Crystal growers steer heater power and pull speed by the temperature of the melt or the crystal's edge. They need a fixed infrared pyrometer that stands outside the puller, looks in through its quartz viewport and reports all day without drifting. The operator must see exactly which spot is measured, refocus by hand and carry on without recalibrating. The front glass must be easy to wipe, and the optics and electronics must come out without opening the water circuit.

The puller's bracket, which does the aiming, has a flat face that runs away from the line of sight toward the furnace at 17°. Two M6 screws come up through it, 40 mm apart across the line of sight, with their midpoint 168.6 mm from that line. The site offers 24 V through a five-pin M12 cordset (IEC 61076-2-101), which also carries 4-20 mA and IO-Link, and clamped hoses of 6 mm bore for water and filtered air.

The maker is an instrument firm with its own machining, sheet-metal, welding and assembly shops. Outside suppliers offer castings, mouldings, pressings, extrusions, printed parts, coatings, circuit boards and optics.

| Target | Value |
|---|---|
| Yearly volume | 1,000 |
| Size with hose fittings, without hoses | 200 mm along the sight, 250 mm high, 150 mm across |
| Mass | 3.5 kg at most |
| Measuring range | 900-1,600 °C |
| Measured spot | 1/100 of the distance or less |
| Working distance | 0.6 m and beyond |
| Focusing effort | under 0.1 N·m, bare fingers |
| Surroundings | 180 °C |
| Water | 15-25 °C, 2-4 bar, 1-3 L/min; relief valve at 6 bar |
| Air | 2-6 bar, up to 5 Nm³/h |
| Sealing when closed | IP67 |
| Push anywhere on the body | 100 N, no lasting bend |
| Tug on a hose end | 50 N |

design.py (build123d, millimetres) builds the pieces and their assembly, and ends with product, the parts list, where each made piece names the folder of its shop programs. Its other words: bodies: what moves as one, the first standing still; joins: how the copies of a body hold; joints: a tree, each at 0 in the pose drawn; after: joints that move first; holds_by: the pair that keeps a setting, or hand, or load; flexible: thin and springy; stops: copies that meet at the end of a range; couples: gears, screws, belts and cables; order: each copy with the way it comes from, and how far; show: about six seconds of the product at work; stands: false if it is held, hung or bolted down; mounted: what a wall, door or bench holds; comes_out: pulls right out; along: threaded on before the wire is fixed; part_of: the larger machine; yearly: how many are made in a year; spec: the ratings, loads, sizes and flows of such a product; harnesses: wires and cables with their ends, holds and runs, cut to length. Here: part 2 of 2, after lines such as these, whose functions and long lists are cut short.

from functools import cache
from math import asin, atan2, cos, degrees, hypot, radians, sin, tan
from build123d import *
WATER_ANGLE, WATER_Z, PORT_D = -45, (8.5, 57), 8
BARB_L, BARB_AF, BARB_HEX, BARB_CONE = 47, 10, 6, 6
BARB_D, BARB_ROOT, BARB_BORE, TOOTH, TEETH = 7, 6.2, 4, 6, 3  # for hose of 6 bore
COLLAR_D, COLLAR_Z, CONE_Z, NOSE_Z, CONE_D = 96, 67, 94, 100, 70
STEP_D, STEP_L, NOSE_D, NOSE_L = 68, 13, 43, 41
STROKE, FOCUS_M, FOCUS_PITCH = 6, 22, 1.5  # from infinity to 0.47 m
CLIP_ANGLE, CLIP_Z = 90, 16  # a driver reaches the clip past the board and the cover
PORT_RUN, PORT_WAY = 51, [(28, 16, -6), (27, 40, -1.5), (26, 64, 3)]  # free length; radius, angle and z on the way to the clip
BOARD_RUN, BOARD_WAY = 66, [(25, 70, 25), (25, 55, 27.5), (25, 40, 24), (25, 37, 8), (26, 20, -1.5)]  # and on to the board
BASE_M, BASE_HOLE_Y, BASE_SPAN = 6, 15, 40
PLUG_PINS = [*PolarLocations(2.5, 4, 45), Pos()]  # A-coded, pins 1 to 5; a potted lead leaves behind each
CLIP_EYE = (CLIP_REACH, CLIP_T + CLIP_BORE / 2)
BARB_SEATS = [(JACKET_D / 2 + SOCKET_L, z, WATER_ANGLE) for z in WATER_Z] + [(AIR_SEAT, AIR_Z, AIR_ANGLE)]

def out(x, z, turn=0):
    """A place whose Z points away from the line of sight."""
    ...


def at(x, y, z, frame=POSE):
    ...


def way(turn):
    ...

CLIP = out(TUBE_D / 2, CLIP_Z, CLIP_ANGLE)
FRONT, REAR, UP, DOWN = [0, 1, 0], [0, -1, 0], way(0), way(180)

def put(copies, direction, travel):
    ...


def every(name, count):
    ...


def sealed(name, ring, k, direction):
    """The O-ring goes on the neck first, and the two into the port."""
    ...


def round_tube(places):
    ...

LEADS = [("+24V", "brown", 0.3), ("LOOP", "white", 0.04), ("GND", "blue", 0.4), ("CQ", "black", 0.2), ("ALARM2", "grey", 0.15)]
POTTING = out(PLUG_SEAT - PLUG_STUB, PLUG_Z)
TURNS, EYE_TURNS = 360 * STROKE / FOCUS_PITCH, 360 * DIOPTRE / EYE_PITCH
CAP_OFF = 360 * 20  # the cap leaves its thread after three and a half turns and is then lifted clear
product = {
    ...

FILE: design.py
    "stops": [
        *[{"joint": "objective", "at": end, "between": ["Objective slide-1", "Key screw-1"]} for end in (0, STROKE)],
        {"joint": "dioptre", "at": -EYE_TURNS, "between": ["Eye cup-1", "Sleeve-1"]},
        {"joint": "dioptre", "at": EYE_TURNS, "between": ["Eyepiece tube-1", "Sleeve-1"]},
        {"joint": "cap", "at": 0, "between": ["Rear cap-1", "Rear cover-1"]},
    ],
    "harnesses": [{
        "name": "Connector lead",
        "after": "Connector-1",  # the connector's own leads get their glass-fibre sleeve and crimp housing on the bench
        "ends": {
            "m12": {"on": "Connector-1", "by": "lead", "at": at(0, 0, 0, POTTING), "out": DOWN,
                    "pins": {str(k): at(0, 0, 0, POTTING * pin) for k, pin in enumerate(PLUG_PINS, 1)}},
            "board": {"board": "Board-1", "ref": "J1", "after": "Wave washer-1"},
        },
        "holds": {"clip": {"by": "Lead clip-1", "at": at(0, *CLIP_EYE, CLIP), "along": FRONT, "after": "Lead clip-1"}},
        "runs": [{"via": ["m12", PORT_RUN, *round_tube(PORT_WAY), "clip", BOARD_RUN, *round_tube(BOARD_WAY), "board"], "cover": "sleeve"}],
        "wires": [[net, f"m12.{k}", f"board.{k}", f"AWG26 PTFE {colour}", amps] for k, (net, colour, amps) in enumerate(LEADS, 1)],
    }],
    "order": [
        {"put": ["Jacket liner-1"]},
        put("Jacket shell-1", FRONT, 75),
        put(every("Water socket", 2), way(WATER_ANGLE), 10),
        put("Pad-1", UP, 15),
        {"group": "casing", "steps": [
            {"put": ["Casing-1"]}, put("Window O-ring-1", FRONT, 15), put("Front window-1", FRONT, 15),
            put("Window ring-1", FRONT, 15), put("Boss O-ring-1", FRONT, 20)]},
        put("@casing", REAR, 100),
        put("Purge collar-1", FRONT, 30),
        put(every("Collar screw", 3), FRONT, 40),
        put("Nose-1", FRONT, 20),
        {"group": "core", "steps": [
            {"group": "optics", "steps": [
                {"put": ["Objective slide-1"]}, put("Objective-1", FRONT, 15), put("Lens ring-1", FRONT, 10),
                {"group": "holder", "steps": [{"put": ["Splitter holder-1"]}, put("Beam splitter-1", [a + b for a, b in zip(FRONT, UP)], 25), put("Reticle-1", REAR, 10)]},
                put("@holder", UP, 35),
                {"group": "eyepiece", "steps": [
                    {"put": ["Eyepiece tube-1"]}, put("Eye lens-1", FRONT, 15), put("Drag O-ring-1", FRONT, 10), put("Sleeve-1", REAR, 50)]},
                put("@eyepiece", REAR, 25),
                put("Focus ring-1", REAR, 45),
                put("Eye cup-1", REAR, 10)]},
            {"put": ["Optical tube-1"]},
            put("@optics", REAR, 95),
            put(["Set screw-1", "Key screw-1"], DOWN, 12),
            {"group": "detector", "steps": [
                {"put": ["Detector socket-1"]}, *[put(copy, UP, 10) for copy in ("Band filter-1", "Pinhole-1", "Photodiode-1")]]},
            put("@detector", UP, 20),
            put(every("Socket washer", 2), UP, 5),
            put(every("Socket screw", 2), UP, 10),  # tightened on a collimator, when the signal peaks in the aiming circle
            put(every("Spacer", 2), UP, 5),
            put("Board-1", UP, 8),
            put(every("Board screw", 2), UP, 12),
            {"group": "cover", "steps": [  # the lead's housing goes through the port first, and turns freely while the connector is screwed in
                {"put": ["Rear cover-1"]}, put("Cover O-ring-1", FRONT, 10), *sealed("Connector", "Connector O-ring", 1, UP)]},
            put("Wave washer-1", REAR, 30),  # the lead is then plugged into the board, while the cover stands beside the tube
            put("@cover", REAR, 50),  # the loop is drawn forward as the cover comes home
            put(every("Tube screw", 3), FRONT, 80),
            *[put(copy, way(CLIP_ANGLE), 10) for copy in ("Lead clip-1", "Clip washer-1", "Clip screw-1")]]},  # last, as the loop lies over a tube screw
        put("@core", REAR, 85),
        put(every("Cover screw", 3), REAR, 45),
        {"group": "cap", "steps": [{"put": ["Rear cap-1"]}, put("Rear window-1", FRONT, 30), put("Cap O-ring-1", FRONT, 10)]},
        put("@cap", REAR, 30),
        put("Connector cap-1", UP, 15),
        *[step for k, seat in enumerate(BARB_SEATS) for step in sealed("Hose barb", "Barb O-ring", k + 1, way(seat[2]))],
        {"group": "foot", "steps": [{"put": ["Foot-1"]}, put("Oval inset-1", way(-90), 40), put("Oval inset-2", way(90), 40)]},
        put("@foot", UP, 20),
        put(every("Foot screw", 4), UP, 15),
    ],
    "show": [
        {"move": {"cap": CAP_OFF}, "seconds": 1.5},
        {"move": {"dioptre": EYE_TURNS}, "seconds": 1},
        {"move": {"focus": TURNS}, "seconds": 2},
        {"move": {"cap": 0}, "seconds": 1.5},
    ],
    "spec": {
        "size": [225, 180, 123], "grams": 2900, "volts": 24, "watts": 1.2, "ip": 67, "bar": 6, "range_c": [800, 1800],
        "wetted": ["Jacket liner-1", "Jacket shell-1", *every("Water socket", 2), *every("Hose barb", 2), *every("Barb O-ring", 2)],
        "meets": ["water", "air"],
        "mates": [["Connector-1", "M12x1"], ["Foot-1", "M6"], ["Foot-1", f"holes {BASE_SPAN}"], *[[copy, "hose 6"] for copy in every("Hose barb", 3)]],
        "work": [{"drive": "focus", "by": "finger", "out": "objective", "travel": STROKE, "newtons": 2}],
        "loads": [{"in": "Jacket shell-1", "bar": 6}],
        "flows": [
            {"of": "water", "bar": 6, "in": at(0, 0, BARB_L - 2, out(*BARB_SEATS[0])), "out": at(0, 0, BARB_L - 2, out(*BARB_SEATS[1])), "bore": BARB_BORE},
            {"of": "air", "bar": 2, "in": at(0, 0, BARB_L - 2, out(*BARB_SEATS[2])), "out": at(0, 0, NOSE_Z + NOSE_L - 2), "bore": BARB_BORE},  # a throttle in the supply sets 1 to 5 Nm3/h
        ],
    },
}
